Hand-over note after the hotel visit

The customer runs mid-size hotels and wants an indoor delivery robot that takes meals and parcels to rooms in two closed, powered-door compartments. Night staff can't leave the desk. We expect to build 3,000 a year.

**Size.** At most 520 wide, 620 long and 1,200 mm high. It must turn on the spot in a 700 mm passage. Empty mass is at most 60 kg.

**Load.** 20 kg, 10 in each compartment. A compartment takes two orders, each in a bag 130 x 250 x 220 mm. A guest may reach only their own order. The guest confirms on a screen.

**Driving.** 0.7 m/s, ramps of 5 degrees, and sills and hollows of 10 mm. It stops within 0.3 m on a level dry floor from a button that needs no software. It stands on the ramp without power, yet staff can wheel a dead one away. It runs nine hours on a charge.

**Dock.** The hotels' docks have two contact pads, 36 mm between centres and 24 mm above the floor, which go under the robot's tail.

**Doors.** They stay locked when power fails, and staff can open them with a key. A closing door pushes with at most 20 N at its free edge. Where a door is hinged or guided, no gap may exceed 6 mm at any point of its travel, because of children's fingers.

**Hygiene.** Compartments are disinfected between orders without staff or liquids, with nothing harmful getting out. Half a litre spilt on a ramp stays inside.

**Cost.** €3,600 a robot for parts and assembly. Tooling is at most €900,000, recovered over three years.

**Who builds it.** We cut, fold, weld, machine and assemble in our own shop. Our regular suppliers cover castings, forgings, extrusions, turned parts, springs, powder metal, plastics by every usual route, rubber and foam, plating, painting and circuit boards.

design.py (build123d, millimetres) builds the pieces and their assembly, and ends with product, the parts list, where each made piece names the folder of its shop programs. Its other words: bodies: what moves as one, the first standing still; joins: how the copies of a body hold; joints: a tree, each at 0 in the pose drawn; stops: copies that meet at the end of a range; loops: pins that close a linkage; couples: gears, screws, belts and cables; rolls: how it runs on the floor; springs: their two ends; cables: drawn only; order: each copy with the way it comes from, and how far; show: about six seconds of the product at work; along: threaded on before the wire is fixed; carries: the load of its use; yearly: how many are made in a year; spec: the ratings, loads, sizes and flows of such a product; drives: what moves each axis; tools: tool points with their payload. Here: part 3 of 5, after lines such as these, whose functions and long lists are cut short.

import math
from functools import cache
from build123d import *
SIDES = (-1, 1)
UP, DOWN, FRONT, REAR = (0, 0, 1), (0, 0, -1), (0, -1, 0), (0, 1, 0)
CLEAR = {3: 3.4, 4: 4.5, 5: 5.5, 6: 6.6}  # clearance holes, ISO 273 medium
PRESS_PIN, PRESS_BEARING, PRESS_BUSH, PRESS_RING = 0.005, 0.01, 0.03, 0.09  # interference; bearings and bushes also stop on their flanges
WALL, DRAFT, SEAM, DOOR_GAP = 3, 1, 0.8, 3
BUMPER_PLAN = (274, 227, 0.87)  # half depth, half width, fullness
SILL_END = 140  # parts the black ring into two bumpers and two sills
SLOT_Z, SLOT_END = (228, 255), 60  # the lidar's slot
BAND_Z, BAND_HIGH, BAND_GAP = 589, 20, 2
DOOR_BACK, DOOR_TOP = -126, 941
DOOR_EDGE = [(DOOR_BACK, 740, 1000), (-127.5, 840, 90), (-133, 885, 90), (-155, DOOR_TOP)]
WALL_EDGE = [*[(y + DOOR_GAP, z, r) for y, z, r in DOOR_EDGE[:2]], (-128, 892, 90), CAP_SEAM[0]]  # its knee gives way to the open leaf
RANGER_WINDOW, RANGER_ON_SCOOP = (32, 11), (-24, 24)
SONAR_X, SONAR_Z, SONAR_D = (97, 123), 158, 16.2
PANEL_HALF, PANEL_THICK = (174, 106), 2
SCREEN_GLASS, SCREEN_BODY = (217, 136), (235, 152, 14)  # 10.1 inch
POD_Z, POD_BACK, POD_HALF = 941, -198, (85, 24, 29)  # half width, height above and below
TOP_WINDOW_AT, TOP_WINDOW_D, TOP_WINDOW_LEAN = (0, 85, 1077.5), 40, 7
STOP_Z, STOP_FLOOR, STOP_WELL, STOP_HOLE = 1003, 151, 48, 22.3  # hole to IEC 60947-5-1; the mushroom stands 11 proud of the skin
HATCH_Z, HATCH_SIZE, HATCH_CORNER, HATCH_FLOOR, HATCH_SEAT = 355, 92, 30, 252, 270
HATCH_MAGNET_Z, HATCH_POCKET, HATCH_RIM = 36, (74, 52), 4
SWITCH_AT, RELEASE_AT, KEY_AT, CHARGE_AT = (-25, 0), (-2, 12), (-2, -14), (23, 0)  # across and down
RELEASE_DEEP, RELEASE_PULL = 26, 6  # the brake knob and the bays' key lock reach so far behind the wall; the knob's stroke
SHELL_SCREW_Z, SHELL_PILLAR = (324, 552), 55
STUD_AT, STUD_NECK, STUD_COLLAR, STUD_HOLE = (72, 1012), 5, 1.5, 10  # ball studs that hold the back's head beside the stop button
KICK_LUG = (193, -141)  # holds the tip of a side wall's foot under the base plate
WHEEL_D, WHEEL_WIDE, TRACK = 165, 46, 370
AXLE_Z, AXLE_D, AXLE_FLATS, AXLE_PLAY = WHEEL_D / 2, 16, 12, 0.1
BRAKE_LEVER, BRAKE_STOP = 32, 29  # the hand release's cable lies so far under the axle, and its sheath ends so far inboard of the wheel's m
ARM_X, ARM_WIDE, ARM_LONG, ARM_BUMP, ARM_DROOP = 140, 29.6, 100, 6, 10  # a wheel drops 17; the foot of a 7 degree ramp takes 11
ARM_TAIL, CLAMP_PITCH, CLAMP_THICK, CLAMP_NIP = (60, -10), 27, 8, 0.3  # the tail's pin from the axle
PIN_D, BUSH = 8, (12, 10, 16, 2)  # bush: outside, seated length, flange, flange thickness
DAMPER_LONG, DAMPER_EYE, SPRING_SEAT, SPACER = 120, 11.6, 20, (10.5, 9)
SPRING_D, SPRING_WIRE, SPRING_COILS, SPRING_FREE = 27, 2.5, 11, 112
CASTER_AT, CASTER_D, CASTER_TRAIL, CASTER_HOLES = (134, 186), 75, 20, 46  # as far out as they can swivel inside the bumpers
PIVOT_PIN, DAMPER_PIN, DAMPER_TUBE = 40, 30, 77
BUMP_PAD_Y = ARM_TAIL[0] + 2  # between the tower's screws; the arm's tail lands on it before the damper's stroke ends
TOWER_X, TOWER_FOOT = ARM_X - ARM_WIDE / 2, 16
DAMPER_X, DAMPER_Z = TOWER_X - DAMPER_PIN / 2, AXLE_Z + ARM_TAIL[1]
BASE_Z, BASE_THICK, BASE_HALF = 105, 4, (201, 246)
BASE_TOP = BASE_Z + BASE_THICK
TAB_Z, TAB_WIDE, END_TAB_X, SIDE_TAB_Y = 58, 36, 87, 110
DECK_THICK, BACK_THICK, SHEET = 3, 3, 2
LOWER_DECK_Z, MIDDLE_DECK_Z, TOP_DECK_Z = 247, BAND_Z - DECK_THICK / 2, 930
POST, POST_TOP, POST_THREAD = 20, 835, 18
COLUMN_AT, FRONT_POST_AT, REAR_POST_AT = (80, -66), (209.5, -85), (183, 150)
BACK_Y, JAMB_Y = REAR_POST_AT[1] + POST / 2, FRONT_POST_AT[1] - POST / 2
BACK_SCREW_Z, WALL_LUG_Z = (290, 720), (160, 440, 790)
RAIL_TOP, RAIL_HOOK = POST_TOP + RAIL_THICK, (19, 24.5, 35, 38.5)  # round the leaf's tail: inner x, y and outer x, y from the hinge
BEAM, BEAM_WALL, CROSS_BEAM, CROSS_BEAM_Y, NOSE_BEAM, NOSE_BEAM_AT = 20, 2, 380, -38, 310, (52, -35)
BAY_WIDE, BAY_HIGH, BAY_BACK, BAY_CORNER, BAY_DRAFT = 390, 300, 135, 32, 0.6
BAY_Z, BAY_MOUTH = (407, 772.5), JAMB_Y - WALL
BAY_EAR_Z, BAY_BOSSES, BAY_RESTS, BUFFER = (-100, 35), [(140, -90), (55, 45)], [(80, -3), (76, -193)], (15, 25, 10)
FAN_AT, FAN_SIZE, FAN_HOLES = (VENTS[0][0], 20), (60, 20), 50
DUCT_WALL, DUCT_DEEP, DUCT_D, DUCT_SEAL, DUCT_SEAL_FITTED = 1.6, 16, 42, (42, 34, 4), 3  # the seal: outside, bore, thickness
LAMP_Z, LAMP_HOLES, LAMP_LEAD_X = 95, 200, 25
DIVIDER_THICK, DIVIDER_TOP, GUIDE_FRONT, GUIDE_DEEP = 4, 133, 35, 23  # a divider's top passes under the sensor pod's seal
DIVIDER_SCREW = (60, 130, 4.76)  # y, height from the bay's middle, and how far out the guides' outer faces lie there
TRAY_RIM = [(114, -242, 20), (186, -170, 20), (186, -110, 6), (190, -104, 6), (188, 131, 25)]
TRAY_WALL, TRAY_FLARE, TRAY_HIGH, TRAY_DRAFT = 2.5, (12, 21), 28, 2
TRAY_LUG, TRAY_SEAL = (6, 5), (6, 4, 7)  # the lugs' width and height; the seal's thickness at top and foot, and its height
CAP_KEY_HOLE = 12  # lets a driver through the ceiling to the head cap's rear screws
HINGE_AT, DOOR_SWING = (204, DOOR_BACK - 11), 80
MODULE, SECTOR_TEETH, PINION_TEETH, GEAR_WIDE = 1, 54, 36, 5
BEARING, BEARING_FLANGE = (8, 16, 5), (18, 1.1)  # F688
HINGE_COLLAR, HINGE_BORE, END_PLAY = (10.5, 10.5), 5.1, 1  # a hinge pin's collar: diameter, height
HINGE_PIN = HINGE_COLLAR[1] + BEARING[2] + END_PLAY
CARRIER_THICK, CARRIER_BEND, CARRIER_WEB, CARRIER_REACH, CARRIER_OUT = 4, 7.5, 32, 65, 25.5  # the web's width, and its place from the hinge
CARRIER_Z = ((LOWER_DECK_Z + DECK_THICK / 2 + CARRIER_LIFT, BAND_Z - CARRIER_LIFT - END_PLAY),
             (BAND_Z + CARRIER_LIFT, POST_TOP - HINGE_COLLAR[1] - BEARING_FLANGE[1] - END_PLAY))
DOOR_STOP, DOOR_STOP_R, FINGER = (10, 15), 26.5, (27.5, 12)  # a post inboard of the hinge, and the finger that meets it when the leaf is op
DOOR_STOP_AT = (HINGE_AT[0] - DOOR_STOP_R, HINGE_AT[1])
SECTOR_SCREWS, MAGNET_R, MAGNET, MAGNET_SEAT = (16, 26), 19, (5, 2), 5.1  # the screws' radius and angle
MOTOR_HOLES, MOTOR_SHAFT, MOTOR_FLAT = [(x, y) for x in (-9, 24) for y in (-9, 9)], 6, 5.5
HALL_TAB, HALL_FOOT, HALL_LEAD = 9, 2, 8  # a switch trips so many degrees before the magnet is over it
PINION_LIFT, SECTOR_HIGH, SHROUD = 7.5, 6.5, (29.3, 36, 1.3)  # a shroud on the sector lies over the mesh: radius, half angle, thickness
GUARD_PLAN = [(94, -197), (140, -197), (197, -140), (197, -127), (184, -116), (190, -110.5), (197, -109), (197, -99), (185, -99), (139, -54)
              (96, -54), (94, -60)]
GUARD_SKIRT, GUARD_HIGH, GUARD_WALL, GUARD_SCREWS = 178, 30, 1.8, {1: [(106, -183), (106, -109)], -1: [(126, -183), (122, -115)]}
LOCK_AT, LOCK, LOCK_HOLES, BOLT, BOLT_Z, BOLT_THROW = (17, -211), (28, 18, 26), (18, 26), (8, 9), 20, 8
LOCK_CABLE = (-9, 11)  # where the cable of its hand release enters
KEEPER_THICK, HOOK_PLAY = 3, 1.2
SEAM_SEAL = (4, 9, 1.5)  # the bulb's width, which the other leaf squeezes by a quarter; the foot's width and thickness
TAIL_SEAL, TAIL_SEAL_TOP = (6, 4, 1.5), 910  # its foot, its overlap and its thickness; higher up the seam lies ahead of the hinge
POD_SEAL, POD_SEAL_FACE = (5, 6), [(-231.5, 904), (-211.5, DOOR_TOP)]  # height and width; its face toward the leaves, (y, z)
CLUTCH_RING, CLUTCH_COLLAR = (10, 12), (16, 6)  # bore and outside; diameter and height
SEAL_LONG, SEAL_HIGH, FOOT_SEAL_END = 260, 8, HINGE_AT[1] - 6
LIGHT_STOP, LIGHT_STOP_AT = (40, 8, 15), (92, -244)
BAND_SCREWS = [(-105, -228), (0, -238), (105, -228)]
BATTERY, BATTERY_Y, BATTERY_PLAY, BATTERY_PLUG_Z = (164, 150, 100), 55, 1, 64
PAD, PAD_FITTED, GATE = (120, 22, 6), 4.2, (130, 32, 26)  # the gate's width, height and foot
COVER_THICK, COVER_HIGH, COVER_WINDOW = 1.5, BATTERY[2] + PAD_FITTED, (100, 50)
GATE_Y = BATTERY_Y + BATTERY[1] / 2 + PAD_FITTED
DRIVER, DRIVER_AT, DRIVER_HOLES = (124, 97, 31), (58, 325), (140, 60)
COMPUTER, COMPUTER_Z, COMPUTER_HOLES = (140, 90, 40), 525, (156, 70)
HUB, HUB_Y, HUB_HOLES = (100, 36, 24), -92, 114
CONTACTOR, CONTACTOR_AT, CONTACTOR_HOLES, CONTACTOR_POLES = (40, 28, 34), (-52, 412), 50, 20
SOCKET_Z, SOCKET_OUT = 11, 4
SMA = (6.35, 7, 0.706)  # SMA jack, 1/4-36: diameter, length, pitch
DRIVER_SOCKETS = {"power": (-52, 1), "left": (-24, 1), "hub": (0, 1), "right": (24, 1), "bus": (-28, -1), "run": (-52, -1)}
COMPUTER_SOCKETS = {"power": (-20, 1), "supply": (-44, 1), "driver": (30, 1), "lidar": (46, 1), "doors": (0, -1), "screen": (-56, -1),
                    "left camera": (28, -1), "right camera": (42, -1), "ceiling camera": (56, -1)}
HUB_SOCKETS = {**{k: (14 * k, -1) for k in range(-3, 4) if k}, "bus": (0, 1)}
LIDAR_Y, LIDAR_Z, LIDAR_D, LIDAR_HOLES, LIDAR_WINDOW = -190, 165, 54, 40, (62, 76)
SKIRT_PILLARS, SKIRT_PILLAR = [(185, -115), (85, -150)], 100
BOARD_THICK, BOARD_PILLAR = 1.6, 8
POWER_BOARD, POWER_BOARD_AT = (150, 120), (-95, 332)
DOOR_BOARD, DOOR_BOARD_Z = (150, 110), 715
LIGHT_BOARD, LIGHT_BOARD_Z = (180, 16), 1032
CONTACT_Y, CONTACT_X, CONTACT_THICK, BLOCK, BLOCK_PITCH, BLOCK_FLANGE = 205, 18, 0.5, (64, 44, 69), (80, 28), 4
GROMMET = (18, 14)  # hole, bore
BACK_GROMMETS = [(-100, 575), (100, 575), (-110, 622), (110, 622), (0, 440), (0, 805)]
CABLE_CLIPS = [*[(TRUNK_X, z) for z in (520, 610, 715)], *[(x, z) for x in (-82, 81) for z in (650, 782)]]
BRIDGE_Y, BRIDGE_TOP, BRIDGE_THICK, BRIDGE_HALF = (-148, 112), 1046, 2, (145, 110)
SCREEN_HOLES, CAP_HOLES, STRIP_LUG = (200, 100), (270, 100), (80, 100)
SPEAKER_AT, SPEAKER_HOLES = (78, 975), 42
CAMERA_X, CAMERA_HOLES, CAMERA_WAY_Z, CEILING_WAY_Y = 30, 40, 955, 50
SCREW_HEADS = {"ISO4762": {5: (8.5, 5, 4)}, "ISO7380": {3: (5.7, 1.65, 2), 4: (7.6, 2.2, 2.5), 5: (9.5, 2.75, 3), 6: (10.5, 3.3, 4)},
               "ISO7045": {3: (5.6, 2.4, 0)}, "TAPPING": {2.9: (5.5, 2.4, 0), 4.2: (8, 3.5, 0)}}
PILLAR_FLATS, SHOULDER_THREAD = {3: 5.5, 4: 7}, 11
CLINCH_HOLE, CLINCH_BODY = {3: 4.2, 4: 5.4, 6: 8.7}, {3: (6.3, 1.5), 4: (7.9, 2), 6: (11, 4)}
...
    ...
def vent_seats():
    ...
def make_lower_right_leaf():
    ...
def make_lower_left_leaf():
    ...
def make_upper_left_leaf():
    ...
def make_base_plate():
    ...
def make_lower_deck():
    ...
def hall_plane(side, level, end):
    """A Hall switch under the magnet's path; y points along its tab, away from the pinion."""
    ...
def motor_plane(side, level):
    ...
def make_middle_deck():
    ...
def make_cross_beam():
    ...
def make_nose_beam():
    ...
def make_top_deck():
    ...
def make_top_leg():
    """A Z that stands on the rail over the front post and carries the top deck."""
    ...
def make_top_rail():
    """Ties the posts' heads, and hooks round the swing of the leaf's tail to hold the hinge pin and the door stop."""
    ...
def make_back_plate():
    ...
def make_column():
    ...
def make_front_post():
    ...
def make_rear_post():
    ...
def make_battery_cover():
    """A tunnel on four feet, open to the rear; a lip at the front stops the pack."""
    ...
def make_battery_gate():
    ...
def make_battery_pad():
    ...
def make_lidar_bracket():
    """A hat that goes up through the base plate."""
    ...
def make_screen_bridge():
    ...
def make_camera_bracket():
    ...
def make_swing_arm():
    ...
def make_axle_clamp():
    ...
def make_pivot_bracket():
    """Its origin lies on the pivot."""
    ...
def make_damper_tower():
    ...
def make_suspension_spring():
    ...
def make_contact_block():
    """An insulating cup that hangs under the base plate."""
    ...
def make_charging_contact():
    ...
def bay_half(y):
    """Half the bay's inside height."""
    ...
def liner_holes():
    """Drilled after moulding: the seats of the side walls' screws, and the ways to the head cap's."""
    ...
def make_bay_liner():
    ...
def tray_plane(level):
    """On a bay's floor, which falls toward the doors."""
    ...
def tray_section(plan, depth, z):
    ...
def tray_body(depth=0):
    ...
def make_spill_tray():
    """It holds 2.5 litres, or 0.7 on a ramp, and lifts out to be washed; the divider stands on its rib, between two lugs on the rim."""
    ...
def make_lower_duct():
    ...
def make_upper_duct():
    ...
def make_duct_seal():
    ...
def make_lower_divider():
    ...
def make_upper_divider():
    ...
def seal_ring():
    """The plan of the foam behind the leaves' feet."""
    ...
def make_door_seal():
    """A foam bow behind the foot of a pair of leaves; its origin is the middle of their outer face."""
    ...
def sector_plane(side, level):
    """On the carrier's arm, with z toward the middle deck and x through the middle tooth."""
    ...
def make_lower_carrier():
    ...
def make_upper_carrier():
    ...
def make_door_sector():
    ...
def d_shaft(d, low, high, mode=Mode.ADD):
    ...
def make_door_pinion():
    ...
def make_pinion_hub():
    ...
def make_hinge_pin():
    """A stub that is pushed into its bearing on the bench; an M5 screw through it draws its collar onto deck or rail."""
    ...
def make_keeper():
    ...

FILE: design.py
def guard(hand):
    """Covers a corner's motor and gears, with a skirt toward the open door. Turned over, it serves the other side under the deck."""
    (x0, y), (x1, _), under, t = *GUARD_PLAN[:2], GUARD_HIGH - GUARD_WALL, GUARD_WALL
    run = GUARD_SKIRT - x1
    with BuildPart() as cover:
        prism(Plane.XY, GUARD_PLAN, under, GUARD_HIGH)
        ends = [Plane.XY.offset(z) * outline([(x0 + a, y + a), (x1 - 0.41 * a, y + a), (x1 + run - 1.41 * a, y + run),
                                              (x1 + run - 0.71 * t, y + run + 0.71 * t - 1.41 * a), (x1 - 0.41 * (t - a), y + t - a),
                                              (x0 + a, y + t - a)])
                for z, a in ((2, 0.28), (under, 0))]
        loft(ends, ruled=True)
        for at in GUARD_SCREWS[hand]:
            add(cone(spot(*at, 0), 10, 0, GUARD_HIGH))
            add(cone(spot(*at, 0), 6.8, SHEET, GUARD_HIGH), mode=Mode.SUBTRACT)
        holes(Plane.XY, CLEAR[3], 0, SHEET, GUARD_SCREWS[hand])
    return cover.part


def make_right_guard():
    return guard(1)


def make_left_guard():
    return mirror(guard(-1), Plane.YZ)


def make_spacer():
    with BuildPart() as spacer:
        rounds(Plane.XY, SPACER[0], 0, SPACER[1])
        chamfer(spacer.edges().group_by(Axis.Z)[-1], 0.3)
        holes(Plane.XY, PIN_D + 0.1, 0, SPACER[1])
    return spacer.part


# ---- Boards
def board(size):
    with BuildPart() as laminate:
        block(Plane.XY, *size, 0, BOARD_THICK)
        holes(Plane.XY, 3.2, 0, BOARD_THICK, board_holes(size))
    return laminate.part


def make_power_board():
    return board(POWER_BOARD)


def make_door_board():
    return board(DOOR_BOARD)


def make_light_board():
    return board(LIGHT_BOARD)


def turned(*steps, bore=0):
    """A plain round part from (diameter, low, high) steps along z."""
    with BuildPart() as part:
        for d, low, high in steps:
            rounds(Plane.XY, d, low, high)
        if bore:
            holes(Plane.XY, bore, -200, 200)
    return part.part


def make_hub_stator():
    """Axle, stator and the brake's magnet with its release lever; z runs outward from the middle of the wheel, and y points up."""
    inner = ARM_X - ARM_WIDE / 2 - TRACK / 2 - 2
    with BuildPart() as stator:
        add(turned((AXLE_D, inner, 18), (35, -20, -13), (112, -13, 12), (35, 12, 18)))
        block(Plane.XY, 20, 4, inner, inner + ARM_WIDE + 3, at=[(0, end * (AXLE_FLATS / 2 + 2)) for end in SIDES], mode=Mode.SUBTRACT)
        holes(Plane.XY, 8, inner, inner + 3)
        rounds(Plane.XY, 28, -BRAKE_STOP, -20)
        for low in (-BRAKE_STOP, 6 - BRAKE_STOP):
            block(Plane.XY, 10, BRAKE_LEVER + 10, low, low + 1.5, 5, [(0, -BRAKE_LEVER / 2)])
        rounds(Plane.XY, 1.5, -BRAKE_STOP, 7 - BRAKE_STOP, [(0, -BRAKE_LEVER)])
    return stator.part


def make_hub_rotor():
    with BuildPart() as rotor:
        rounds(Plane.XY, 134, -21, 21)
        chamfer(rotor.edges().filter_by(GeomType.CIRCLE), 1)
        add(turned((35.1, -22, 18.1), (113, -13.1, 13)), mode=Mode.SUBTRACT)
    return rotor.part


def make_tyre():
    with BuildPart() as tyre:
        rounds(Plane.XY, WHEEL_D, -WHEEL_WIDE / 2, WHEEL_WIDE / 2)
        fillet(tyre.edges().filter_by(GeomType.CIRCLE), 9)
        holes(Plane.XY, 134, -WHEEL_WIDE, WHEEL_WIDE)
    return tyre.part


def make_caster_plate():
    with BuildPart() as plate:
        block(Plane.XY, 60, 60, -3, 0, 6)
        add(turned((46, -8, -3), (12, -15.1, -8), (18, -17, -15.1)))
        holes(Plane.XY, CLEAR[6], -3, 0, corners(CASTER_HOLES, CASTER_HOLES))
    return plate.part


def make_caster_fork():
    axle = (CASTER_TRAIL, CASTER_D / 2 - BASE_Z)
    with BuildPart() as fork:
        add(turned((46, -15, -8.05), bore=12.1))
        for side in SIDES:
            prism(Plane.YZ.offset(side * 15), [(-15, -14), (axle[0] - 9, axle[1] - 9, 6), (axle[0] + 11, axle[1] - 9, 6), (15, -14)], -1.25, 1.25)
        rounds(Plane.YZ, 8, -17, 17, [axle])
    return fork.part


def make_caster_wheel():
    with BuildPart() as wheel:
        rounds(Plane.YZ, CASTER_D, -12, 12)
        fillet(wheel.edges().filter_by(GeomType.CIRCLE), 6)
        rounds(Plane.YZ, 20, -13.6, 13.6)
        holes(Plane.YZ, 8.1, -15, 15)
    return wheel.part


def damper_length(swing):
    """From eye to eye, with the arm swung up by so many degrees."""
    tail = Vector(ARM_LONG + ARM_TAIL[0], ARM_TAIL[1])
    return (tail + (0, DAMPER_LONG) - tail.rotate(Axis.Z, swing)).length


def damper_eye():
    rounds(Plane.YZ, 16, -DAMPER_EYE / 2, DAMPER_EYE / 2)
    rounds(Plane.XY, 11, 5, SPRING_SEAT - 3)
    holes(Plane.YZ, PIN_D + 0.06, -DAMPER_EYE, DAMPER_EYE)


def spring_seat():
    return turned((SPRING_D + 1, SPRING_SEAT - 3, SPRING_SEAT), (21, SPRING_SEAT, SPRING_SEAT + 3))

def make_damper_body():
    with BuildPart() as body:
        damper_eye()
        add(spring_seat())
        rounds(Plane.XY, 18, SPRING_SEAT, DAMPER_TUBE + 4)
        add(turned((14.1, 24, DAMPER_TUBE), (6.1, 24, DAMPER_LONG)), mode=Mode.SUBTRACT)
    return body.part


def make_damper_rod():
    piston = damper_length(-ARM_DROOP) - DAMPER_TUBE  # it meets the tube's end at full droop
    with BuildPart() as rod:
        damper_eye()
        add(turned((6, 10, piston), (14, piston, piston + 6)))
    return rod.part


def make_spring_retainer():
    with BuildPart() as retainer:
        rounds(Plane.XY, SPRING_D + 1, SPRING_SEAT - 3, SPRING_SEAT)
        block(Plane.XY, 6.1, 26.1, 0, SPRING_SEAT, 3.05, [(0, 10)], Mode.SUBTRACT)
    return retainer.part


def make_door_motor():
    with BuildPart() as motor:
        block(Plane.XY, 46, 32, -22, 0, 3, [(8, 0)])
        rounds(Plane.XY, 10, 0, 2)
        rounds(Plane.YZ, 24.4, 31, 62, [(0, -12.5)])
        holes(Plane.XY, 3, -7, 0, MOTOR_HOLES)
        add(turned((MOTOR_SHAFT + 0.06, -20, 3), (23, -15.1, -8.9)), mode=Mode.SUBTRACT)
    return motor.part


def make_door_motor_shaft():
    with BuildPart() as shaft:
        add(turned((MOTOR_SHAFT, -19, 5), (22, -15, -9)))
        d_shaft(MOTOR_SHAFT, 5, 18.5)
    return shaft.part


def make_tolerance_ring():
    return turned((CLUTCH_RING[1] + PRESS_RING, 0, GEAR_WIDE), bore=CLUTCH_RING[0] - PRESS_RING)


def make_hall_switch():
    with BuildPart() as switch:
        block(Plane.XY, 7, 9, 0, 3.5, 1)
        block(Plane.XY, 7, 14, 0, HALL_FOOT, 3, [(0, HALL_TAB - 2.5)])
        block(Plane.XY, 3.2, 5.2, 0, HALL_FOOT, 1.6, [(0, HALL_TAB)], Mode.SUBTRACT)  # a slot, to set where it trips
    return switch.part


def lock_bolt(play=0, back=0):
    """The bolt with its plunger, or their room."""
    nose = LOCK[0] / 2
    axis = spot(0, 0, BOLT_Z, (1, 0, 0))
    with BuildPart() as bolt:
        block(axis, BOLT[0] + play, BOLT[1] + play, -4 - back, nose + BOLT_THROW)
        block(axis, BOLT[0] + 4 + play, BOLT[1] + play, -4 - back, -1)
    return bolt.part


def make_lock_body():
    with BuildPart() as body:
        block(Plane.XY, LOCK[0], LOCK_HOLES[1] + 7, 0, SHEET, 2)
        block(Plane.XY, *LOCK[:2], 0, LOCK[2], 1)
        add(lock_bolt(0.2, BOLT_THROW), mode=Mode.SUBTRACT)
        holes(Plane.XY, CLEAR[3], 0, SHEET, LOCK_SCREWS)
        for end in SIDES:  # the release cable's sheath goes in from either side
            holes(spot(LOCK_CABLE[0], end * LOCK[1] / 2, LOCK_CABLE[1], (0, end, 0)), 3.2, -3, 0)
    return body.part


def make_lock_bolt():
    with BuildPart() as bolt:
        add(lock_bolt())
        chamfer(bolt.edges().filter_by(Axis.Z).group_by(Axis.X)[-1], 1)
    return bolt.part


def seam_seal(level):
    """Stuck behind the right leaf's edge; its bulb fills the gap between the leaves."""
    bulb, foot, thick = SEAM_SEAL
    low, top = (BAND_Z + BAND_HIGH / 2, POD_Z - POD_HALF[2] - 2) if level else (LOWER_DECK_Z + DECK_THICK, BAND_Z - BAND_HIGH / 2 - BAND_GAP)
    with BuildPart() as seal:
        for x0, x1, depth in ((DOOR_GAP / 2 - bulb, DOOR_GAP / 2, WALL / 2), (DOOR_GAP / 2, DOOR_GAP / 2 + foot, WALL)):
            add(Solid.make_box(x1 - x0, 100, top - low - SEAL_HIGH, Plane((x0, -300, low + SEAL_HIGH))) & skin(depth))
        add(skin(WALL + thick), mode=Mode.SUBTRACT)
    return seal.part


def make_lower_seam_seal():
    return seam_seal(0)


def make_upper_seam_seal():
    return seam_seal(1)


def lining(points):
    """A strip on the inside of the right flank, by its outline in the side view."""
    with BuildPart() as strip:
        add(across(points).split(Plane.YZ) & skin(WALL))
        add(skin(WALL + TAIL_SEAL[2]), mode=Mode.SUBTRACT)
    return strip.part


def on_slant(seam, z):
    """The point at a height on a seam's last run."""
    (y0, z0, _), (y1, z1) = seam[-2:]
    return y0 + (y1 - y0) * (z - z0) / (z1 - z0), z


@cache
def tail_seal(level):
    """Stuck inside a leaf's tail; its lip lies behind the side wall's edge, and lifts off as the leaf opens."""
    (foot, lap, _), edge, sides = TAIL_SEAL, BAND_HIGH / 2 + BAND_GAP, []
    for seam, by in ((WALL_EDGE, lap), (DOOR_EDGE, -foot)):
        y = seam[0][0]
        line = [(y, BAND_Z + edge), *seam[:-1], on_slant(seam, TAIL_SEAL_TOP)] if level else [(y, SLOT_Z[1]), (y, BAND_Z - edge)]
        sides.append([(p[0] + by, p[1]) for p in line])
    return lining(sides[0] + sides[1][::-1])


def make_lower_right_tail_seal():
    return tail_seal(0)


def make_lower_left_tail_seal():
    return mirror(tail_seal(0), Plane.YZ)


def make_upper_right_tail_seal():
    return tail_seal(1)


def make_upper_left_tail_seal():
    return mirror(tail_seal(1), Plane.YZ)


@cache
def make_right_corner_seal():
    """Stuck inside the side wall; the upper leaf's top corner swings outward, and shuts onto its lip."""
    foot, lap, _ = TAIL_SEAL
    rear, front = ([(on_slant(seam, z)[0] + by, z) for z in (TAIL_SEAL_TOP, DOOR_TOP)] for seam, by in ((WALL_EDGE, foot), (DOOR_EDGE, -lap)))
    return lining(rear + front[::-1])


def make_left_corner_seal():
    return mirror(make_right_corner_seal(), Plane.YZ)


def make_foot_seal():
    """Carries the door seal on round a corner of the lower deck; turned over, it serves the other side."""
    with BuildPart() as seal:
        extrude(seal_ring(), SEAL_HIGH / 2, dir=UP, both=True)
        split(bisect_by=Plane.YZ.offset(SEAL_LONG / 2))
        split(bisect_by=Plane.XZ.offset(-FOOT_SEAL_END))
    return seal.part


def make_light_stop():
    """Hangs under the middle deck, and shades the gap over a lower leaf where the liner's tongue doesn't."""
    with BuildPart() as stop:
        block(Plane.XY, *LIGHT_STOP[:2], 0, LIGHT_STOP[2])
    return stop.part


def make_pod_seal():
    """Stuck round the pod's underside; the upper leaves shut onto it and overlap it by 3."""
    high, wide = POD_SEAL
    with BuildPart() as seal:
        add(across(POD_SEAL_FACE + [(y + wide, z) for y, z in POD_SEAL_FACE[::-1]]) & pod_room(high))
        add(pod_body(), mode=Mode.SUBTRACT)
    return seal.part


def make_tray_seal():
    """Stuck round the sides and back of the tray's rim; the liner's walls squeeze it by a quarter."""
    top, foot, high = TRAY_SEAL
    with BuildPart() as seal:
        loft([Face(tray_section(TRAY_RIM, -thick, z)) for thick, z in ((foot, TRAY_HIGH - high), (top, TRAY_HIGH))], ruled=True)
        split(bisect_by=Plane.XZ.offset(-BAY_MOUTH), keep=Keep.BOTTOM)
        add(tray_body(), mode=Mode.SUBTRACT)
    return seal.part


def make_contactor():
    with BuildPart() as contactor:
        block(Plane.XY, CONTACTOR_HOLES + 10, 14, 0, SHEET, 4)
        block(Plane.XY, *CONTACTOR[:2], 0, CONTACTOR[2], 3)
        rounds(Plane.XY, 8, 0, CONTACTOR[2] + 3, both((CONTACTOR_POLES / 2, 0)))
        holes(Plane.XY, CLEAR[3], 0, SHEET, both((CONTACTOR_HOLES / 2, 0)))
    return contactor.part


def release_stem(play=0, pull=0):
    """The knob's stem with the slider that takes both cables, or their room."""
    return turned((8 + play, 2 - RELEASE_DEEP, 8 - RELEASE_DEEP + pull), (5 + play, 2 - RELEASE_DEEP, 11))


def make_release_guide():
    with BuildPart() as guide:
        add(turned((12, -RELEASE_DEEP, 0), (14, 0, 1.5)))
        add(release_stem(0.1, RELEASE_PULL), mode=Mode.SUBTRACT)
    return guide.part


def make_release_knob():
    with BuildPart() as knob:
        add(release_stem())
        rounds(Plane.XY, 20, 11, 16)
        fillet(knob.edges().group_by(Axis.Z)[-1], 2)
    return knob.part


def make_key_lock():
    with BuildPart() as lock:
        add(turned((12, -RELEASE_DEEP, 0), (16, 0, 2.5)))
        chamfer(lock.edges().group_by(Axis.Z)[-1], 1)
        block(Plane.XY, 1.6, 6, -12, 2.5, mode=Mode.SUBTRACT)
    return lock.part


def make_ball_stud():
    neck = -STUD_COLLAR - BRIDGE_THICK - 3
    with BuildPart() as stud:
        add(turned((4.2, 0, 10), (STUD_NECK, neck, 0), (STUD_NECK + 1.4, neck - 5, neck)))
        fillet(stud.edges().group_by(Axis.Z)[0], 2.8)
        hexagon(10, -STUD_COLLAR, 0)
    return stud.part


def make_blanking_plug():
    return turned((CAP_KEY_HOLE + 3, -WALL - 1, -WALL), (CAP_KEY_HOLE, -WALL, 0), (CAP_KEY_HOLE + 1, 0, 1.5))


def make_battery():
    with BuildPart() as pack:
        block(Plane.XY, *BATTERY[:2], 0, BATTERY[2], 6)
        fillet(pack.edges().group_by(Axis.Z)[-1], 3)
        block(spot(0, BATTERY[1] / 2, BATTERY_PLUG_Z, REAR), 24, 12, -8, 0, 2, mode=Mode.SUBTRACT)
    return pack.part


def finned_box(size, foot, screws, sockets):
    """A cased unit on a foot plate; a socket is (x, way) on its sides."""
    wide, deep, high = size
    with BuildPart() as unit:
        block(Plane.XY, foot, deep, 0, SHEET, 3)
        block(Plane.XY, wide, deep, 0, high, 3)
        block(Plane.XY, 4, deep, high - 5, high, at=[(x, 0) for x in range(12 - wide // 2, wide // 2 - 8, 8)], mode=Mode.SUBTRACT)
        holes(Plane.XY, CLEAR[3], 0, SHEET, screws)
        for x, end in sockets:
            block(spot(x, end * deep / 2, SOCKET_Z, (0, end, 0)), 11, 9, 0, SOCKET_OUT, 1)
    return unit.part


def make_wheel_driver():
    return finned_box(DRIVER, DRIVER_HOLES[0] + 10, corners(*DRIVER_HOLES), DRIVER_SOCKETS.values())


def make_computer():
    with BuildPart() as computer:
        add(finned_box(COMPUTER, COMPUTER_HOLES[0] + 10, corners(*COMPUTER_HOLES), COMPUTER_SOCKETS.values()))
        for jack in ANTENNA_JACKS:
            rounds(jack, SMA[0], 0, SMA[1])
    return computer.part


def make_antenna():
    with BuildPart() as antenna:
        rounds(Plane.XY, 9.5, 1, 50)
        fillet(antenna.edges().group_by(Axis.Z)[-1], 3)
        holes(Plane.XY, SMA[0], 0, SMA[1])
    return antenna.part


def make_cable_clip():
    """An open loop on an adhesive foot; the cables run along y."""
    with BuildPart() as clip:
        block(Plane.XY, 18, 14, 0, 1.5, 2)
        fold(Plane.XZ, [(-6, 1), (-6, 12), (6, 12), (6, 4)], 1.2, -4, 4)
    return clip.part


def make_inertial_unit():
    return finned_box(HUB, HUB_HOLES + 10, both((HUB_HOLES / 2, 0)), HUB_SOCKETS.values())


def make_lidar():
    neck = SLOT_Z[0] - LIDAR_Z - 12
    with BuildPart() as lidar:
        block(Plane.XY, 56, 56, 0, neck, 8)
        rounds(Plane.XY, LIDAR_D, neck, LOWER_DECK_Z - LIDAR_Z - 2)
        chamfer(lidar.edges().group_by(Axis.Z)[-1], 1.5)
        holes(Plane.XY, 3, 0, 8, corners(LIDAR_HOLES, LIDAR_HOLES))
    return lidar.part


def make_range_sensor():
    with BuildPart() as sensor:
        block(Plane.XY, *RANGER_WINDOW, -WALL, -0.3, RANGER_WINDOW[1] / 2)
        block(Plane.XY, RANGER_WINDOW[0] + 4, 22, -WALL - 10, -WALL, 3)
    return sensor.part


def make_safety_edge():
    deep, wide, full = BUMPER_PLAN
    row = (-deep, 0, deep, 0, wide, wide, -20, 20, full, full)
    with BuildPart() as strip:
        extrude(Face(inset(row, -2, TAB_Z - 11)), 22, dir=UP)
        fillet(strip.edges().filter_by(Plane.XY), 1.5)
        extrude(Face(inset(row, 0, TAB_Z - 12)), 24, dir=UP, mode=Mode.SUBTRACT)
        split(bisect_by=Plane.XZ.offset(SILL_END + 10))
    return strip.part


def make_touchscreen():
    with BuildPart() as screen:
        block(Plane.XY, *SCREEN_BODY[:2], 0, SCREEN_BODY[2] - 0.3, 3)
        block(Plane.XY, *SCREEN_GLASS, 0, SCREEN_BODY[2] + PANEL_THICK, 1)
        block(Plane.XY, 140, 64, -16, 0, 5)
        holes(Plane.XY, 3, 0, 7, corners(*SCREEN_HOLES))
    return screen.part


def make_stereo_camera():
    with BuildPart() as camera:
        block(Plane.XY, 54, 18, 0, 20, 4)
        rounds(Plane.XY, 9, 20, 23, both((16, 0)))
        holes(Plane.XY, 3, 0, 7, both((CAMERA_HOLES / 2, 0)))
    return camera.part


def make_ceiling_camera():
    with BuildPart() as camera:
        block(Plane.XY, 36, 22, 0, SHEET, 2)
        add(turned((18, 0, 12), (14, 12, 25)))
        holes(Plane.XY, CLEAR[3], 0, SHEET, [(x, 0) for x, _ in TOP_CAMERA_SCREWS])
    return camera.part


def make_speaker():
    with BuildPart() as speaker:
        block(Plane.XY, 52, 52, 0, SHEET, 5)
        add(turned((40, -8, 0), (28, -20, -8)))
        add(cone(Plane.XY, 14, -4, 3, 62), mode=Mode.SUBTRACT)
        holes(Plane.XY, CLEAR[3], 0, SHEET, corners(SPEAKER_HOLES, SPEAKER_HOLES))
    return speaker.part


def make_fan():
    side, thick = FAN_SIZE
    with BuildPart() as fan:
        block(Plane.XY, side, side, 0, thick, 4)
        holes(Plane.XY, side - 4, 0, thick)
        rounds(Plane.XY, 26, 0, thick - 2)
        block(Plane.XY, side - 2, 3, 0, 3)
        block(Plane.XY, 3, side - 2, 0, 3)
        holes(Plane.XY, 3.4, 0, thick, corners(FAN_HOLES, FAN_HOLES))
    return fan.part


def make_uv_lamp():
    with BuildPart() as lamp:
        block(Plane.XY, LAMP_HOLES + 30, 22, 0, 11, 4)
        chamfer(lamp.edges().group_by(Axis.Z)[-1], 2)
        holes(Plane.XY, 3, 0, 7, both((LAMP_HOLES / 2, 0)))
    return lamp.part


def make_stop_button():
    with BuildPart() as button:
        add(turned((22, -34, 0), (29, 0, 5), (18, 5, 12), (32, 12, 22)))
        fillet(button.edges().group_by(Axis.Z)[-1], 5)
    return button.part


def make_stop_collar():
    """The button's clear guard; the mushroom stands 6 above it."""
    with BuildPart() as collar:
        add(turned((STOP_WELL - 2, 0, 16), bore=29))
        holes(Plane.XY, STOP_WELL - 6, 2, 16)
        fillet(collar.edges().group_by(Axis.Z)[-1], 0.8)
    return collar.part


def make_main_switch():
    with BuildPart() as switch:
        block(Plane.XY, 19, 12.7, -11, 0)
        block(Plane.XY, 7.8, 4.8, -17.1, -11)
        block(Plane.XY, 21, 15, 0, 2)
        prism(Plane.XZ, [(-8.3, 2), (8.3, 2), (8.3, 5), (-8.3, 3)], -5, 5)
    return switch.part


def hexagon(flats, low, high, mode=Mode.ADD):
    prism(Plane.XY, [polar(flats / math.sqrt(3), 60 * k) for k in range(6)], low, high, mode=mode)


def make_nut(d, flats, high):
    with BuildPart() as nut:
        hexagon(flats, 0, high)
        holes(Plane.XY, d, 0, high)
    return nut.part


def make_pillar(d, long):
    with BuildPart() as pillar:
        hexagon(PILLAR_FLATS[d], 0, long)
        rounds(Plane.XY, d, -2 * d, 0)
        holes(Plane.XY, d, long - 2 * d, long)
    return pillar.part


def make_skirt_pillar():
    with BuildPart() as pillar:
        hexagon(PILLAR_FLATS[4], 0, SKIRT_PILLAR)
        holes(Plane.XY, 4, 0, 8)
        holes(Plane.XY, 4, SKIRT_PILLAR - 8, SKIRT_PILLAR)
    return pillar.part


def make_door_stop():
    return turned((DOOR_STOP[0], 0, DOOR_STOP[1]), bore=6)


def make_set_screw():
    with BuildPart() as screw:
        rounds(Plane.XY, 3, -5, 0)
        hexagon(1.5, -2, 0, Mode.SUBTRACT)
    return screw.part


def make_screw(name):
    standard, size = name.split()
    d, long = (float(v) for v in size.lstrip("M").split("x"))
    head, high, key = SCREW_HEADS[standard][d]
    with BuildPart() as screw:
        rounds(Plane.XY, head, 0, high)
        chamfer(screw.edges().group_by(Axis.Z)[-1], 0.5 if standard == "ISO4762" else high / 2)
        rounds(Plane.XY, d, -long, 0)
        if key:
            hexagon(key, high * 0.45, high, Mode.SUBTRACT)
        else:
            block(Plane.XY, d, 0.8, high / 2, high, mode=Mode.SUBTRACT)
            block(Plane.XY, 0.8, d, high / 2, high, mode=Mode.SUBTRACT)
    return screw.part


def make_shoulder_screw(long):
    """ISO 7379, 8 mm shoulder with an M6 end."""
    with BuildPart() as screw:
        add(turned((13, 0, 5.5), (PIN_D - 0.03, -long, 0), (6, -long - SHOULDER_THREAD, -long)))
        hexagon(4, 2, 6, Mode.SUBTRACT)
    return screw.part


def make_grommet(sheet, hole=GROMMET[0], bore=GROMMET[1]):
    return turned((hole, -sheet, 0), (hole + 4, 0, 1.5), (hole + 2, -sheet - 1.5, -sheet), bore=bore)


def make_foot(d, high):
    with BuildPart() as foot:
        Cone(0.42 * d, d / 2, high, align=(Align.CENTER, Align.CENTER, Align.MAX))
    return foot.part


def make_lock_nut(d, flats, high):
    with BuildPart() as nut:
        add(make_nut(d, flats, high - 0.3 * d))
        add(turned((flats - 1, high - 0.3 * d, high), bore=d))
    return nut.part


def make_pivot_bush():
    return turned((BUSH[0], -BUSH[1], 0), (BUSH[2], 0, BUSH[3]), bore=PIN_D + 0.03)


def bearing_core(play=0):
    """The inner ring and the row of balls."""
    low = BEARING_FLANGE[1] - BEARING[2]
    return turned((10.6 + play, low, BEARING_FLANGE[1]), (13.5 + play, low + 1.5 - play / 2, low + 3.5 + play / 2), bore=BEARING[0])


def make_door_bearing_outer():
    with BuildPart() as outer:
        add(turned((BEARING[1], BEARING_FLANGE[1] - BEARING[2], 0), (BEARING_FLANGE[0], 0, BEARING_FLANGE[1]), bore=10))
        add(bearing_core(0.05), mode=Mode.SUBTRACT)
    return outer.part


def make_door_bearing_inner():
    return bearing_core()


def make_sonar():
    with BuildPart() as sonar:
        rounds(Plane.XY, SONAR_D - 0.2, -14, 0)
        holes(Plane.XY, SONAR_D - 4, -1, 0)
    return sonar.part


def make_charge_socket():
    with BuildPart() as socket:
        add(turned((16, -12, 0), (19, 0, 2), (15, 2, 7)))
        holes(Plane.XY, 12.5, -2, 7)
    return socket.part


def make_clinch_nut(d):
    return turned((CLINCH_HOLE[d], -0.9, 0), (CLINCH_BODY[d][0], 0, CLINCH_BODY[d][1]), bore=d)


def make_bay_buffer():
    return turned((4, -BUFFER[2], 0), (BUFFER[0], 0, BUFFER[1]))


def make_magnet():
    return turned((MAGNET[0], 0, MAGNET[1]))


# ---- Where each copy sits, by piece and use
def level(z, points, way=UP):
    return [spot(x, y, z, way) for x, y in points]


def upright(y, points, way=REAR):
    return [spot(x, y, z, way) for x, z in points]


def sideways(side, x, y, z, way=1):
    return Plane((side * x, y, z), REAR, (side * way, 0, 0))


def pair(x, y, z):
    """A piece on the right, and the same turned half round on the left."""
    return [Plane((side * x, y, z), (side, 0, 0), UP) for side in SIDES]


def sunk(seats):
    return [seat.offset(SHEET) for seat in seats]


def sonar_spot(x):
    return spot(x, round(min(hit.Y for hit, _ in skirt_body().find_intersection_points(Axis((x, 0, SONAR_Z), FRONT)))) + 1, SONAR_Z, FRONT)


HERE = [Plane.XY]
LOWER_TOP, MIDDLE_TOP, HEAD_FLOOR, BACK_FACE = LOWER_DECK_Z + DECK_THICK, MIDDLE_DECK_Z + DECK_THICK, TOP_DECK_Z + DECK_THICK, BACK_Y + BACK_THICK
CLAMP_Z = AXLE_Z - AXLE_FLATS / 2 - CLAMP_THICK
WHEELS = [spot(side * TRACK / 2, 0, AXLE_Z, (side, 0, 0)) for side in SIDES]
DAMPERS = both((DAMPER_X, ARM_TAIL[0]))
BEARINGS = [spot(side * HINGE_AT[0], HINGE_AT[1], z, way) for side, k in DOORS for z, way in zip(CARRIER_Z[k], (DOWN, UP))]
MOTORS = [motor_plane(*door) for door in DOORS]
SHAFTS = [Plane(motor.location * Rot(Z=180 / PINION_TEETH)) for motor in MOTORS]
PINIONS = [shaft.offset(PINION_LIFT + END_PLAY * (1 - deck)) for shaft, (_, deck) in zip(SHAFTS, DOORS)]
SECTORS = [sector_plane(*door) for door in DOORS]
HALLS = [hall_plane(*door, end) for door in DOORS for end in SIDES]
LOCKS = [lock_plane(*door) for door in DOORS]
HINGE_PINS = [seat.offset(BEARING_FLANGE[1] + HINGE_COLLAR[1] + END_PLAY * (k % 2)) for k, seat in enumerate(BEARINGS)]  # on deck or rail
PIN_TIPS = [on(seat, z=-HINGE_PIN, flip=True) for seat in HINGE_PINS]
DUCTS = [Plane((x, BACK_FACE, z), (-1, 0, 0), REAR) for x, z in FANS]
SONARS = [sonar_spot(side * x) for side in SIDES for x in SONAR_X[::side]]
HATCH_MAGNETS = [(0, HATCH_Z + end * HATCH_MAGNET_Z) for end in SIDES]
POWER_PLANE = Plane((POWER_BOARD_AT[0], BACK_FACE + BOARD_PILLAR, POWER_BOARD_AT[1]), (-1, 0, 0), REAR)
DOOR_PLANE = Plane((0, BACK_FACE + BOARD_PILLAR, DOOR_BOARD_Z), (-1, 0, 0), REAR)
LIGHT_PLANE = Plane((0, BRIDGE_Y[1] + BOARD_PILLAR, LIGHT_BOARD_Z), (-1, 0, 0), REAR)
DRIVER_PLANE, COMPUTER_PLANE, CONTACTOR_PLANE = upright(BACK_FACE, [DRIVER_AT, (0, COMPUTER_Z), CONTACTOR_AT])
HUB_PLANE = spot(0, HUB_Y, BASE_TOP)

PLACES = {
    "Base plate": [spot(0, 0, BASE_Z)],
    "Lower deck": [spot(0, 0, LOWER_DECK_Z)],
    "Middle deck": [spot(0, 0, MIDDLE_DECK_Z)],
    "Top deck": [spot(0, 0, TOP_DECK_Z)],
    "Back plate": [BACK],
    "Column": level(BASE_TOP, both(COLUMN_AT)),
    "Front post": level(LOWER_TOP, both(FRONT_POST_AT)),
    "Rear post": level(BASE_TOP, both(REAR_POST_AT)),
    "Top rail": [Plane((0, 0, RAIL_TOP), (-1, 0, 0), DOWN), spot(0, 0, POST_TOP)],
    "Top leg": pair(*FRONT_POST_AT, RAIL_TOP),
    "Battery": [spot(0, BATTERY_Y, BASE_TOP)],
    "Battery cover": [spot(0, BATTERY_Y, BASE_TOP)],
    "Battery gate": [spot(0, GATE_Y, BASE_TOP)],
    "Battery pad": {"cover": [spot(0, 0, BASE_TOP + COVER_HIGH, DOWN)], "gate": [spot(0, GATE_Y, BASE_TOP + SHEET + GATE[1] / 2, FRONT)]},
    "Lidar bracket": [spot(0, LIDAR_Y, BASE_Z - SHEET)],
    "Lidar": [spot(0, LIDAR_Y, LIDAR_Z)],
    "Swing arm": level(AXLE_Z, both((ARM_X, 0))),
    "Axle clamp": level(CLAMP_Z, both((ARM_X, 0))),
    "Pivot bracket": level(AXLE_Z, both((ARM_X, -ARM_LONG))),
    "Pivot bush": [sideways(side, ARM_X + way * ARM_WIDE / 2, -ARM_LONG, AXLE_Z, way) for side in SIDES for way in SIDES],
    "Pivot pin": [sideways(side, ARM_X + PIVOT_PIN / 2, -ARM_LONG, AXLE_Z) for side in SIDES],
    "Damper pin": {use: [sideways(side, TOWER_X - DAMPER_PIN, ARM_TAIL[0], z, -1) for side in SIDES]
                   for use, z in (("arm", DAMPER_Z), ("tower", DAMPER_Z + DAMPER_LONG))},
    "Lock nut": {"pivot": [sideways(side, ARM_X - PIVOT_PIN / 2, -ARM_LONG, AXLE_Z, -1) for side in SIDES],
                 "tower": [sideways(side, TOWER_X + BASE_THICK, ARM_TAIL[0], DAMPER_Z + DAMPER_LONG) for side in SIDES]},
    "Damper tower": pair(TOWER_X, ARM_TAIL[0], BASE_TOP),
    "Damper body": level(DAMPER_Z + DAMPER_LONG, DAMPERS, DOWN),
    "Damper rod": level(DAMPER_Z, DAMPERS),
    "Spring retainer": level(DAMPER_Z, DAMPERS),
    "Suspension spring": level(DAMPER_Z + SPRING_SEAT, DAMPERS),
    "Bump pad": level(BASE_Z, both((ARM_X, BUMP_PAD_Y))),
    "Hub stator": WHEELS,
    "Hub rotor": WHEELS,
    "Tyre": WHEELS,
    "Caster plate": level(BASE_Z, CASTERS),
    "Caster fork": level(BASE_Z, CASTERS),
    "Caster wheel": level(CASTER_D / 2, [(x, y + CASTER_TRAIL) for x, y in CASTERS]),
    "Contact block": [spot(0, CONTACT_Y, BASE_Z)],
    "Charging contact": level(BASE_Z - BLOCK[2], both((CONTACT_X, CONTACT_Y))),
    "Bay liner": [spot(0, 0, z) for z in BAY_Z],
    "Lower divider": [sideways(1, -DIVIDER_THICK / 2, 0, BAY_Z[0])],
    "Upper divider": [sideways(1, -DIVIDER_THICK / 2, 0, BAY_Z[1])],
    "Divider nut": [sideways(-1, DIVIDER_SCREW[2], DIVIDER_SCREW[0], z + DIVIDER_SCREW[1]) for z in BAY_Z],
    "Bay pad": level(LOWER_TOP, both(BAY_RESTS[0]), DOWN),
    "Front bay pad": level(LOWER_TOP, both(BAY_RESTS[1]), DOWN),
    "Bay buffer": [spot(x, y, round(BAY_Z[1] - bay_half(y) - WALL) - BUFFER[1]) for x, y in both(*BAY_RESTS)],
    "Buffer nut": level(MIDDLE_TOP, both(*BAY_RESTS)),
    "UV lamp": upright(BAY_BACK, [(0, z + LAMP_Z) for z in BAY_Z], FRONT),
    "Fan": upright(BACK_Y, FANS, FRONT),
    "Door seal": [spot(0, round(row_at(z + 5)[0], 1), z) for z in (LOWER_TOP, BAND_Z + BAND_HIGH / 2)],
    "Foot seal": [Plane((0, 0, LOWER_TOP + SEAL_HIGH / 2), (side, 0, 0), (0, 0, side)) for side in SIDES],
    "Light stop": level(MIDDLE_DECK_Z, both(LIGHT_STOP_AT), DOWN),
    "Lower carrier": [carrier_plane(side, 0) for side in SIDES],
    "Upper carrier": [carrier_plane(side, 1) for side in SIDES],
    "Door bearing outer": BEARINGS,
    "Door bearing inner": BEARINGS,
    "Spacer": {use: [sideways(side, DAMPER_X + way * (DAMPER_PIN / 2 - SPACER[1]), ARM_TAIL[0], z, way) for side in SIDES for way in SIDES]
               for use, z in (("arm", DAMPER_Z), ("tower", DAMPER_Z + DAMPER_LONG))},
    "Hinge pin": [on(seat, flip=True) for seat in HINGE_PINS],
    "Lock body": LOCKS,
    "Lock bolt": LOCKS,
    "Keeper": [on(shelf_face(side, deck, True), z=side * SIDES[deck] * KEEPER_THICK / 2) for side, deck in DOORS],
    "Right guard": [handed(hand, deck) for deck, hand in enumerate(SIDES)],
    "Left guard": [handed(hand, deck) for deck, hand in enumerate(SIDES)],
    "Cross beam": [deck_face(1, 0, CROSS_BEAM_Y)],
    "Nose beam": [Plane(deck_face(0, *at).origin, REAR, DOWN) for at in both(NOSE_BEAM_AT)],
    "Spill tray": [tray_plane(0), tray_plane(1)],
    "Tray seal": [tray_plane(0), tray_plane(1)],
    "Blanking plug": [Plane(Pos(Z=z) * seat.location) for z in BAY_Z for seat in liner_holes()[CAP_KEY_HOLE]],
    "Lower duct": DUCTS[:2],
    "Upper duct": DUCTS[2:],
    "Duct seal": [seat.offset(-WALL - DUCT_SEAL_FITTED) for seat in vent_seats()],
    "Contactor": [CONTACTOR_PLANE],
    "Ball stud": STUD_SEATS,
    "Stud grommet": upright(BRIDGE_Y[1], both(STUD_AT)),
    "Door sector": SECTORS,
    "Door motor": MOTORS,
    "Door motor shaft": SHAFTS,
    "Pinion hub": PINIONS,
    "Tolerance ring": PINIONS,
    "Door pinion": PINIONS,
    "Set screw": [Plane(hub.location * SET_SCREW.location) for hub in PINIONS],
    "Door stop": level(LOWER_TOP, both(DOOR_STOP_AT)) + level(POST_TOP, both(DOOR_STOP_AT), DOWN),
    "Hall switch": HALLS,

    "Magnet": {"sector": [on(sector, MAGNET_R, 0, SECTOR_HIGH - MAGNET[1]) for sector in SECTORS],
               "shell": upright(HATCH_SEAT - 5.5, HATCH_MAGNETS), "cover": upright(HATCH_SEAT - 3.5, HATCH_MAGNETS)},
    "Power board": [POWER_PLANE],
    "Door board": [DOOR_PLANE],
    "Light board": [LIGHT_PLANE],
    "Wheel driver": [DRIVER_PLANE],
    "Computer": [COMPUTER_PLANE],
    "Antenna": [Plane(COMPUTER_PLANE.location * jack.location) for jack in ANTENNA_JACKS],
    "Cable clip": upright(BACK_FACE, CABLE_CLIPS),
    "Inertial unit": [HUB_PLANE],
    "Sonar": SONARS,
    "Range sensor": RANGERS,
    "Touchscreen": [SCREEN_SEAT],
    "Stereo camera": [on(CAMERA_SEAT, side * CAMERA_X) for side in SIDES],
    "Ceiling camera": [spot(0, TOP_WINDOW_AT[1], BRIDGE_TOP)],
    "Speaker": upright(BRIDGE_Y[1], both(SPEAKER_AT)),
    "Stop button": [STOP_SEAT],
    "Stop collar": [STOP_SEAT],
    "Stop button nut": [on(STOP_SEAT, z=-WALL, flip=True)],
    "Main switch": [Plane(on(HATCH, *SWITCH_AT).origin, UP, REAR)],
    "Release guide": [on(HATCH, *RELEASE_AT)],
    "Release knob": [on(HATCH, *RELEASE_AT)],
    "Key lock": [on(HATCH, *KEY_AT)],
    "Release button nut": [on(HATCH, *at, -WALL, True) for at in (RELEASE_AT, KEY_AT)],
    "Charge socket": [on(HATCH, *CHARGE_AT)],
    "Charge socket nut": [on(HATCH, *CHARGE_AT, -WALL, True)],
    "Sill": pair(0, 0, 0),
    "Pod window": [POD_FACE],
    "Top window": [TOP_WINDOW],
    "Top panel": [PANEL.offset(-PANEL_THICK)],
    "Service cover": [spot(0, HATCH_SEAT, HATCH_Z, REAR)],
    "Vent cap": vent_seats(),
    "Base grommet": level(BASE_TOP, BASE_GROMMETS),
    "Back grommet": upright(BACK_FACE, BACK_GROMMETS),
    "Clinch nut M6": {"Base plate": level(BASE_TOP, CASTER_SCREWS), "Pivot bracket": level(BASE_Z - DECK_THICK, PIVOT_SCREWS, DOWN)},
    "Clinch nut M4": {"Top deck": upright(BACK_Y - DECK_THICK, TOP_FLANGE_SCREWS, FRONT) + level(TOP_DECK_Z, BRIDGE_SCREWS + CAMERA_FEET, DOWN),
                      "Top leg": level(TOP_DECK_Z - SHEET, LEG_SCREWS, DOWN), "Middle deck": level(MIDDLE_DECK_Z, both(*BAY_RESTS), DOWN),
                      "Screen bridge": level(BRIDGE_TOP - BRIDGE_THICK, both(STRIP_LUG), DOWN)},
    "Clinch nut M3": {"Screen bridge": [*level(BRIDGE_TOP - BRIDGE_THICK, TOP_CAMERA_SCREWS, DOWN),
                                        *upright(BRIDGE_Y[1] - BRIDGE_THICK, SPEAKER_SCREWS + LIGHT_BOARD_SCREWS, FRONT)]},
    "Skirt pillar": level(BASE_TOP, both(*SKIRT_PILLARS)),
    "Shell pillar": [seat.offset(-SHELL_PILLAR) for seat in SHELL_SEATS],
    "Board pillar": {"power": upright(BACK_FACE, POWER_BOARD_SCREWS), "door": upright(BACK_FACE, DOOR_BOARD_SCREWS),
                     "light": upright(BRIDGE_Y[1], LIGHT_BOARD_SCREWS)},
    "Cap screw M5x20": level(CLAMP_Z, corners(2 * ARM_X, CLAMP_PITCH), DOWN),
    "Screw M5x20": [PIN_TIPS[k] for k in (0, 2, 5, 7)],
    "Cap screw M5x45": [PIN_TIPS[k] for k in (4, 6)],  # through both pins at the middle deck
    "Hinge nut": [PIN_TIPS[k] for k in (1, 3)],
    "Screw M6x16": {"base": level(BASE_Z, both(COLUMN_AT, REAR_POST_AT), DOWN), "column": level(LOWER_TOP, both(COLUMN_AT)),
                    "post": level(LOWER_DECK_Z, both(FRONT_POST_AT), DOWN), "leg": level(RAIL_TOP + SHEET, both(FRONT_POST_AT)),
                    "rail": level(RAIL_TOP, both(REAR_POST_AT))},
    "Screw M6x12": {"caster": level(BASE_Z - 3, CASTER_SCREWS, DOWN), "pivot": level(BASE_TOP, PIVOT_SCREWS),
                    "stop": level(LOWER_DECK_Z, both(DOOR_STOP_AT), DOWN) + level(RAIL_TOP, both(DOOR_STOP_AT))},
    "Screw M5x16": {**{use: upright(DECK_BACK - DECK_THICK, both((REAR_POST_AT[0], z)), FRONT) for use, z in zip(("lower", "middle"), DECK_SCREW_Z)},
                    "side": [sideways(side, FRONT_POST_AT[0] - POST / 2 - DECK_THICK, FRONT_POST_AT[1], DECK_SCREW_Z[1], -1) for side in SIDES]},
    "Screw M4x16": {"jamb": upright(BAY_MOUTH, both(*[(FRONT_POST_AT[0], z) for z in JAMB_Z]), FRONT),
                    "lug": [spot(side * REAR_POST_AT[0], y + WALL, z, REAR) for side in SIDES for y, z in WALL_LUGS],
                    "back": upright(BACK_FACE, both(*[(REAR_POST_AT[0], z) for z in BACK_SCREW_Z])),
                    "divider": [sideways(1, DIVIDER_SCREW[2], DIVIDER_SCREW[0], z + DIVIDER_SCREW[1]) for z in BAY_Z]},
    "Screw M4x10": {"pillar": level(BASE_Z, both(*SKIRT_PILLARS), DOWN)},
    "Screw M4x8": {"block": level(BASE_Z - BLOCK_FLANGE, BLOCK_SCREWS, DOWN), "tower": level(BASE_TOP + BASE_THICK, TOWER_SCREWS),
                   "skirt": sunk(SKIRT_SEATS), "shell": sunk(SHELL_SEATS), "top": upright(BACK_FACE, TOP_FLANGE_SCREWS),
                   "front": sunk(BUMPER_SEATS[-1]), "rear": sunk(BUMPER_SEATS[1]), "sill": sunk(SILL_SEATS[-1] + SILL_SEATS[1]),
                   "legs": level(HEAD_FLOOR, LEG_SCREWS), "bridge": level(HEAD_FLOOR + BRIDGE_THICK, BRIDGE_SCREWS),
                   "cameras": level(HEAD_FLOOR + SHEET, CAMERA_FEET), "strip": level(BRIDGE_TOP + WALL, both(STRIP_LUG)),
                   "kick": level(BASE_Z - WALL, both(KICK_LUG), DOWN)},
    "Screw M4x6": {"cover": level(BASE_TOP + COVER_THICK, COVER_SCREWS), "gate": level(BASE_TOP + SHEET, GATE_SCREWS),
                   "lidar": level(BASE_Z - SHEET, LIDAR_FEET, DOWN)},
    "Screw M3x8": {"motor": [on(motor, *at, DECK_THICK) for motor in MOTORS for at in MOTOR_HOLES], "lamp": upright(BAY_BACK + WALL, LAMP_SCREWS)},
    "Screw M3x6": {"power": upright(BACK_FACE + BOARD_PILLAR + BOARD_THICK, POWER_BOARD_SCREWS),
                   "door": upright(BACK_FACE + BOARD_PILLAR + BOARD_THICK, DOOR_BOARD_SCREWS),
                   "light": upright(BRIDGE_Y[1] + BOARD_PILLAR + BOARD_THICK, LIGHT_BOARD_SCREWS),
                   "hub": level(BASE_TOP + SHEET, both((HUB_HOLES / 2, HUB_Y))),
                   "lidar": level(LIDAR_Z - SHEET, corners(LIDAR_HOLES, LIDAR_HOLES, 0, LIDAR_Y), DOWN),
                   "screen": [on(SCREEN_SEAT, *at, -BRIDGE_THICK, True) for at in corners(*SCREEN_HOLES)],
                   "stereo": [on(CAMERA_SEAT, *at, -SHEET, True) for at in CAMERA_SCREWS],
                   "sector": [on(sector, *at, GEAR_WIDE / 2) for sector in SECTORS for at in SECTOR_HOLES],
                   "speaker": upright(BRIDGE_Y[1] + SHEET, SPEAKER_SCREWS),
                   "ceiling": level(BRIDGE_TOP + SHEET, TOP_CAMERA_SCREWS)},
    "Keeper screw": [seat for door in DOORS for seat in keeper_seats(*door)],
    "Screw M3x5": {"driver": upright(BACK_FACE + SHEET, DRIVER_SCREWS), "computer": upright(BACK_FACE + SHEET, COMPUTER_SCREWS),
                   "hall": [on(hall, 0, HALL_TAB, HALL_FOOT) for hall in HALLS], "contactor": upright(BACK_FACE + SHEET, CONTACTOR_SCREWS),
                   "lock": [on(lock, *at, SHEET) for lock in LOCKS for at in LOCK_SCREWS], "guard": sunk(GUARD_SEATS)},
    "Tapping screw 4.2x13": {"liner": upright(BACK_FACE, LINER_SCREWS), "fan": upright(BACK_FACE + SHEET, FAN_SCREWS),
                             "beam": level(MIDDLE_DECK_Z, CROSS_BEAM_SCREWS, DOWN) + level(MIDDLE_TOP, NOSE_BEAM_SCREWS),
                             "cap": [on(seat, z=-BRIDGE_THICK, flip=True) for seat in CAP_SEATS],
                             "wall": [on(seat, z=-WALL, flip=True) for side in SIDES for seat in WALL_SEATS[side]],
                             "pod": [on(seat, z=-SHEET, flip=True) for seat in POD_SEATS],
                             "leaf": [on(seat, z=-CARRIER_THICK, flip=True) for door in DOORS for seat in leaf_seats(*door)]},
    "Tapping screw 2.9x9.5": {"contact": level(BASE_Z - BLOCK[2] - CONTACT_THICK, [(x, CONTACT_Y + y) for x, y in CONTACT_SCREWS], DOWN),
                              "band": level(MIDDLE_DECK_Z, BAND_SCREWS, DOWN)},
}


def copies(piece, use=None, k=0, of=1):
    """Names and places of a piece's copies: all, or those of one use, or the k-th share of these. Shells sit where they are drawn."""
    uses = PLACES.get(piece, HERE)
    listed = [(key, plane) for key, planes in (uses if isinstance(uses, dict) else {None: uses}).items() for plane in planes]
    found = [(f"{piece}-{n}", plane) for n, (key, plane) in enumerate(listed, 1) if use in (None, key)]
    return dict(found[k * len(found) // of:(k + 1) * len(found) // of])


def set_out(piece, shape):
    return [plane.location * shape for plane in copies(piece).values()]


if __name__ == "__main__":
    assembly = Compound(children=[
        *set_out("Base plate", make_base_plate()),  # Base plate
        *set_out("Lower deck", make_lower_deck()),  # Lower deck
        *set_out("Middle deck", make_middle_deck()),  # Middle deck
        *set_out("Top deck", make_top_deck()),  # Top deck
        *set_out("Back plate", make_back_plate()),  # Back plate
        *set_out("Column", make_column()),  # Column
        *set_out("Front post", make_front_post()),  # Front post
        *set_out("Rear post", make_rear_post()),  # Rear post
        *set_out("Top rail", make_top_rail()),  # Top rail
        *set_out("Top leg", make_top_leg()),  # Top leg
        *set_out("Battery cover", make_battery_cover()),  # Battery cover
        *set_out("Battery gate", make_battery_gate()),  # Battery gate
        *set_out("Battery pad", make_battery_pad()),  # Battery pad
        *set_out("Lidar bracket", make_lidar_bracket()),  # Lidar bracket
        *set_out("Screen bridge", make_screen_bridge()),  # Screen bridge
        *set_out("Camera bracket", make_camera_bracket()),  # Camera bracket
        *set_out("Swing arm", make_swing_arm()),  # Swing arm
        *set_out("Axle clamp", make_axle_clamp()),  # Axle clamp
        *set_out("Pivot bracket", make_pivot_bracket()),  # Pivot bracket
        *set_out("Damper tower", make_damper_tower()),  # Damper tower
        *set_out("Suspension spring", make_suspension_spring()),  # Suspension spring
        *set_out("Contact block", make_contact_block()),  # Contact block
        *set_out("Charging contact", make_charging_contact()),  # Charging contact
        *set_out("Bay liner", make_bay_liner()),  # Bay liner
        *set_out("Lower divider", make_lower_divider()),  # Lower divider
        *set_out("Upper divider", make_upper_divider()),  # Upper divider
        *set_out("Door seal", make_door_seal()),  # Door seal
        *set_out("Lower carrier", make_lower_carrier()),  # Lower carrier
        *set_out("Upper carrier", make_upper_carrier()),  # Upper carrier
        *set_out("Door sector", make_door_sector()),  # Door sector
        *set_out("Door pinion", make_door_pinion()),  # Door pinion
        *set_out("Pinion hub", make_pinion_hub()),  # Pinion hub
        *set_out("Hinge pin", make_hinge_pin()),  # Hinge pin
        *set_out("Keeper", make_keeper()),  # Keeper
        *set_out("Right guard", make_right_guard()),  # Right guard
        *set_out("Left guard", make_left_guard()),  # Left guard
        *set_out("Cross beam", make_cross_beam()),  # Cross beam
        *set_out("Nose beam", make_nose_beam()),  # Nose beam
        *set_out("Spill tray", make_spill_tray()),  # Spill tray
        *set_out("Lower duct", make_lower_duct()),  # Lower duct
        *set_out("Upper duct", make_upper_duct()),  # Upper duct
        *set_out("Duct seal", make_duct_seal()),  # Duct seal
        *set_out("Spacer", make_spacer()),  # Spacer
        *set_out("Power board", make_power_board()),  # Power board
        *set_out("Door board", make_door_board()),  # Door board
        *set_out("Light board", make_light_board()),  # Light board
        *set_out("Lower left leaf", make_lower_left_leaf()),  # Lower left leaf
        *set_out("Lower right leaf", make_lower_right_leaf()),  # Lower right leaf
        *set_out("Upper left leaf", make_upper_left_leaf()),  # Upper left leaf
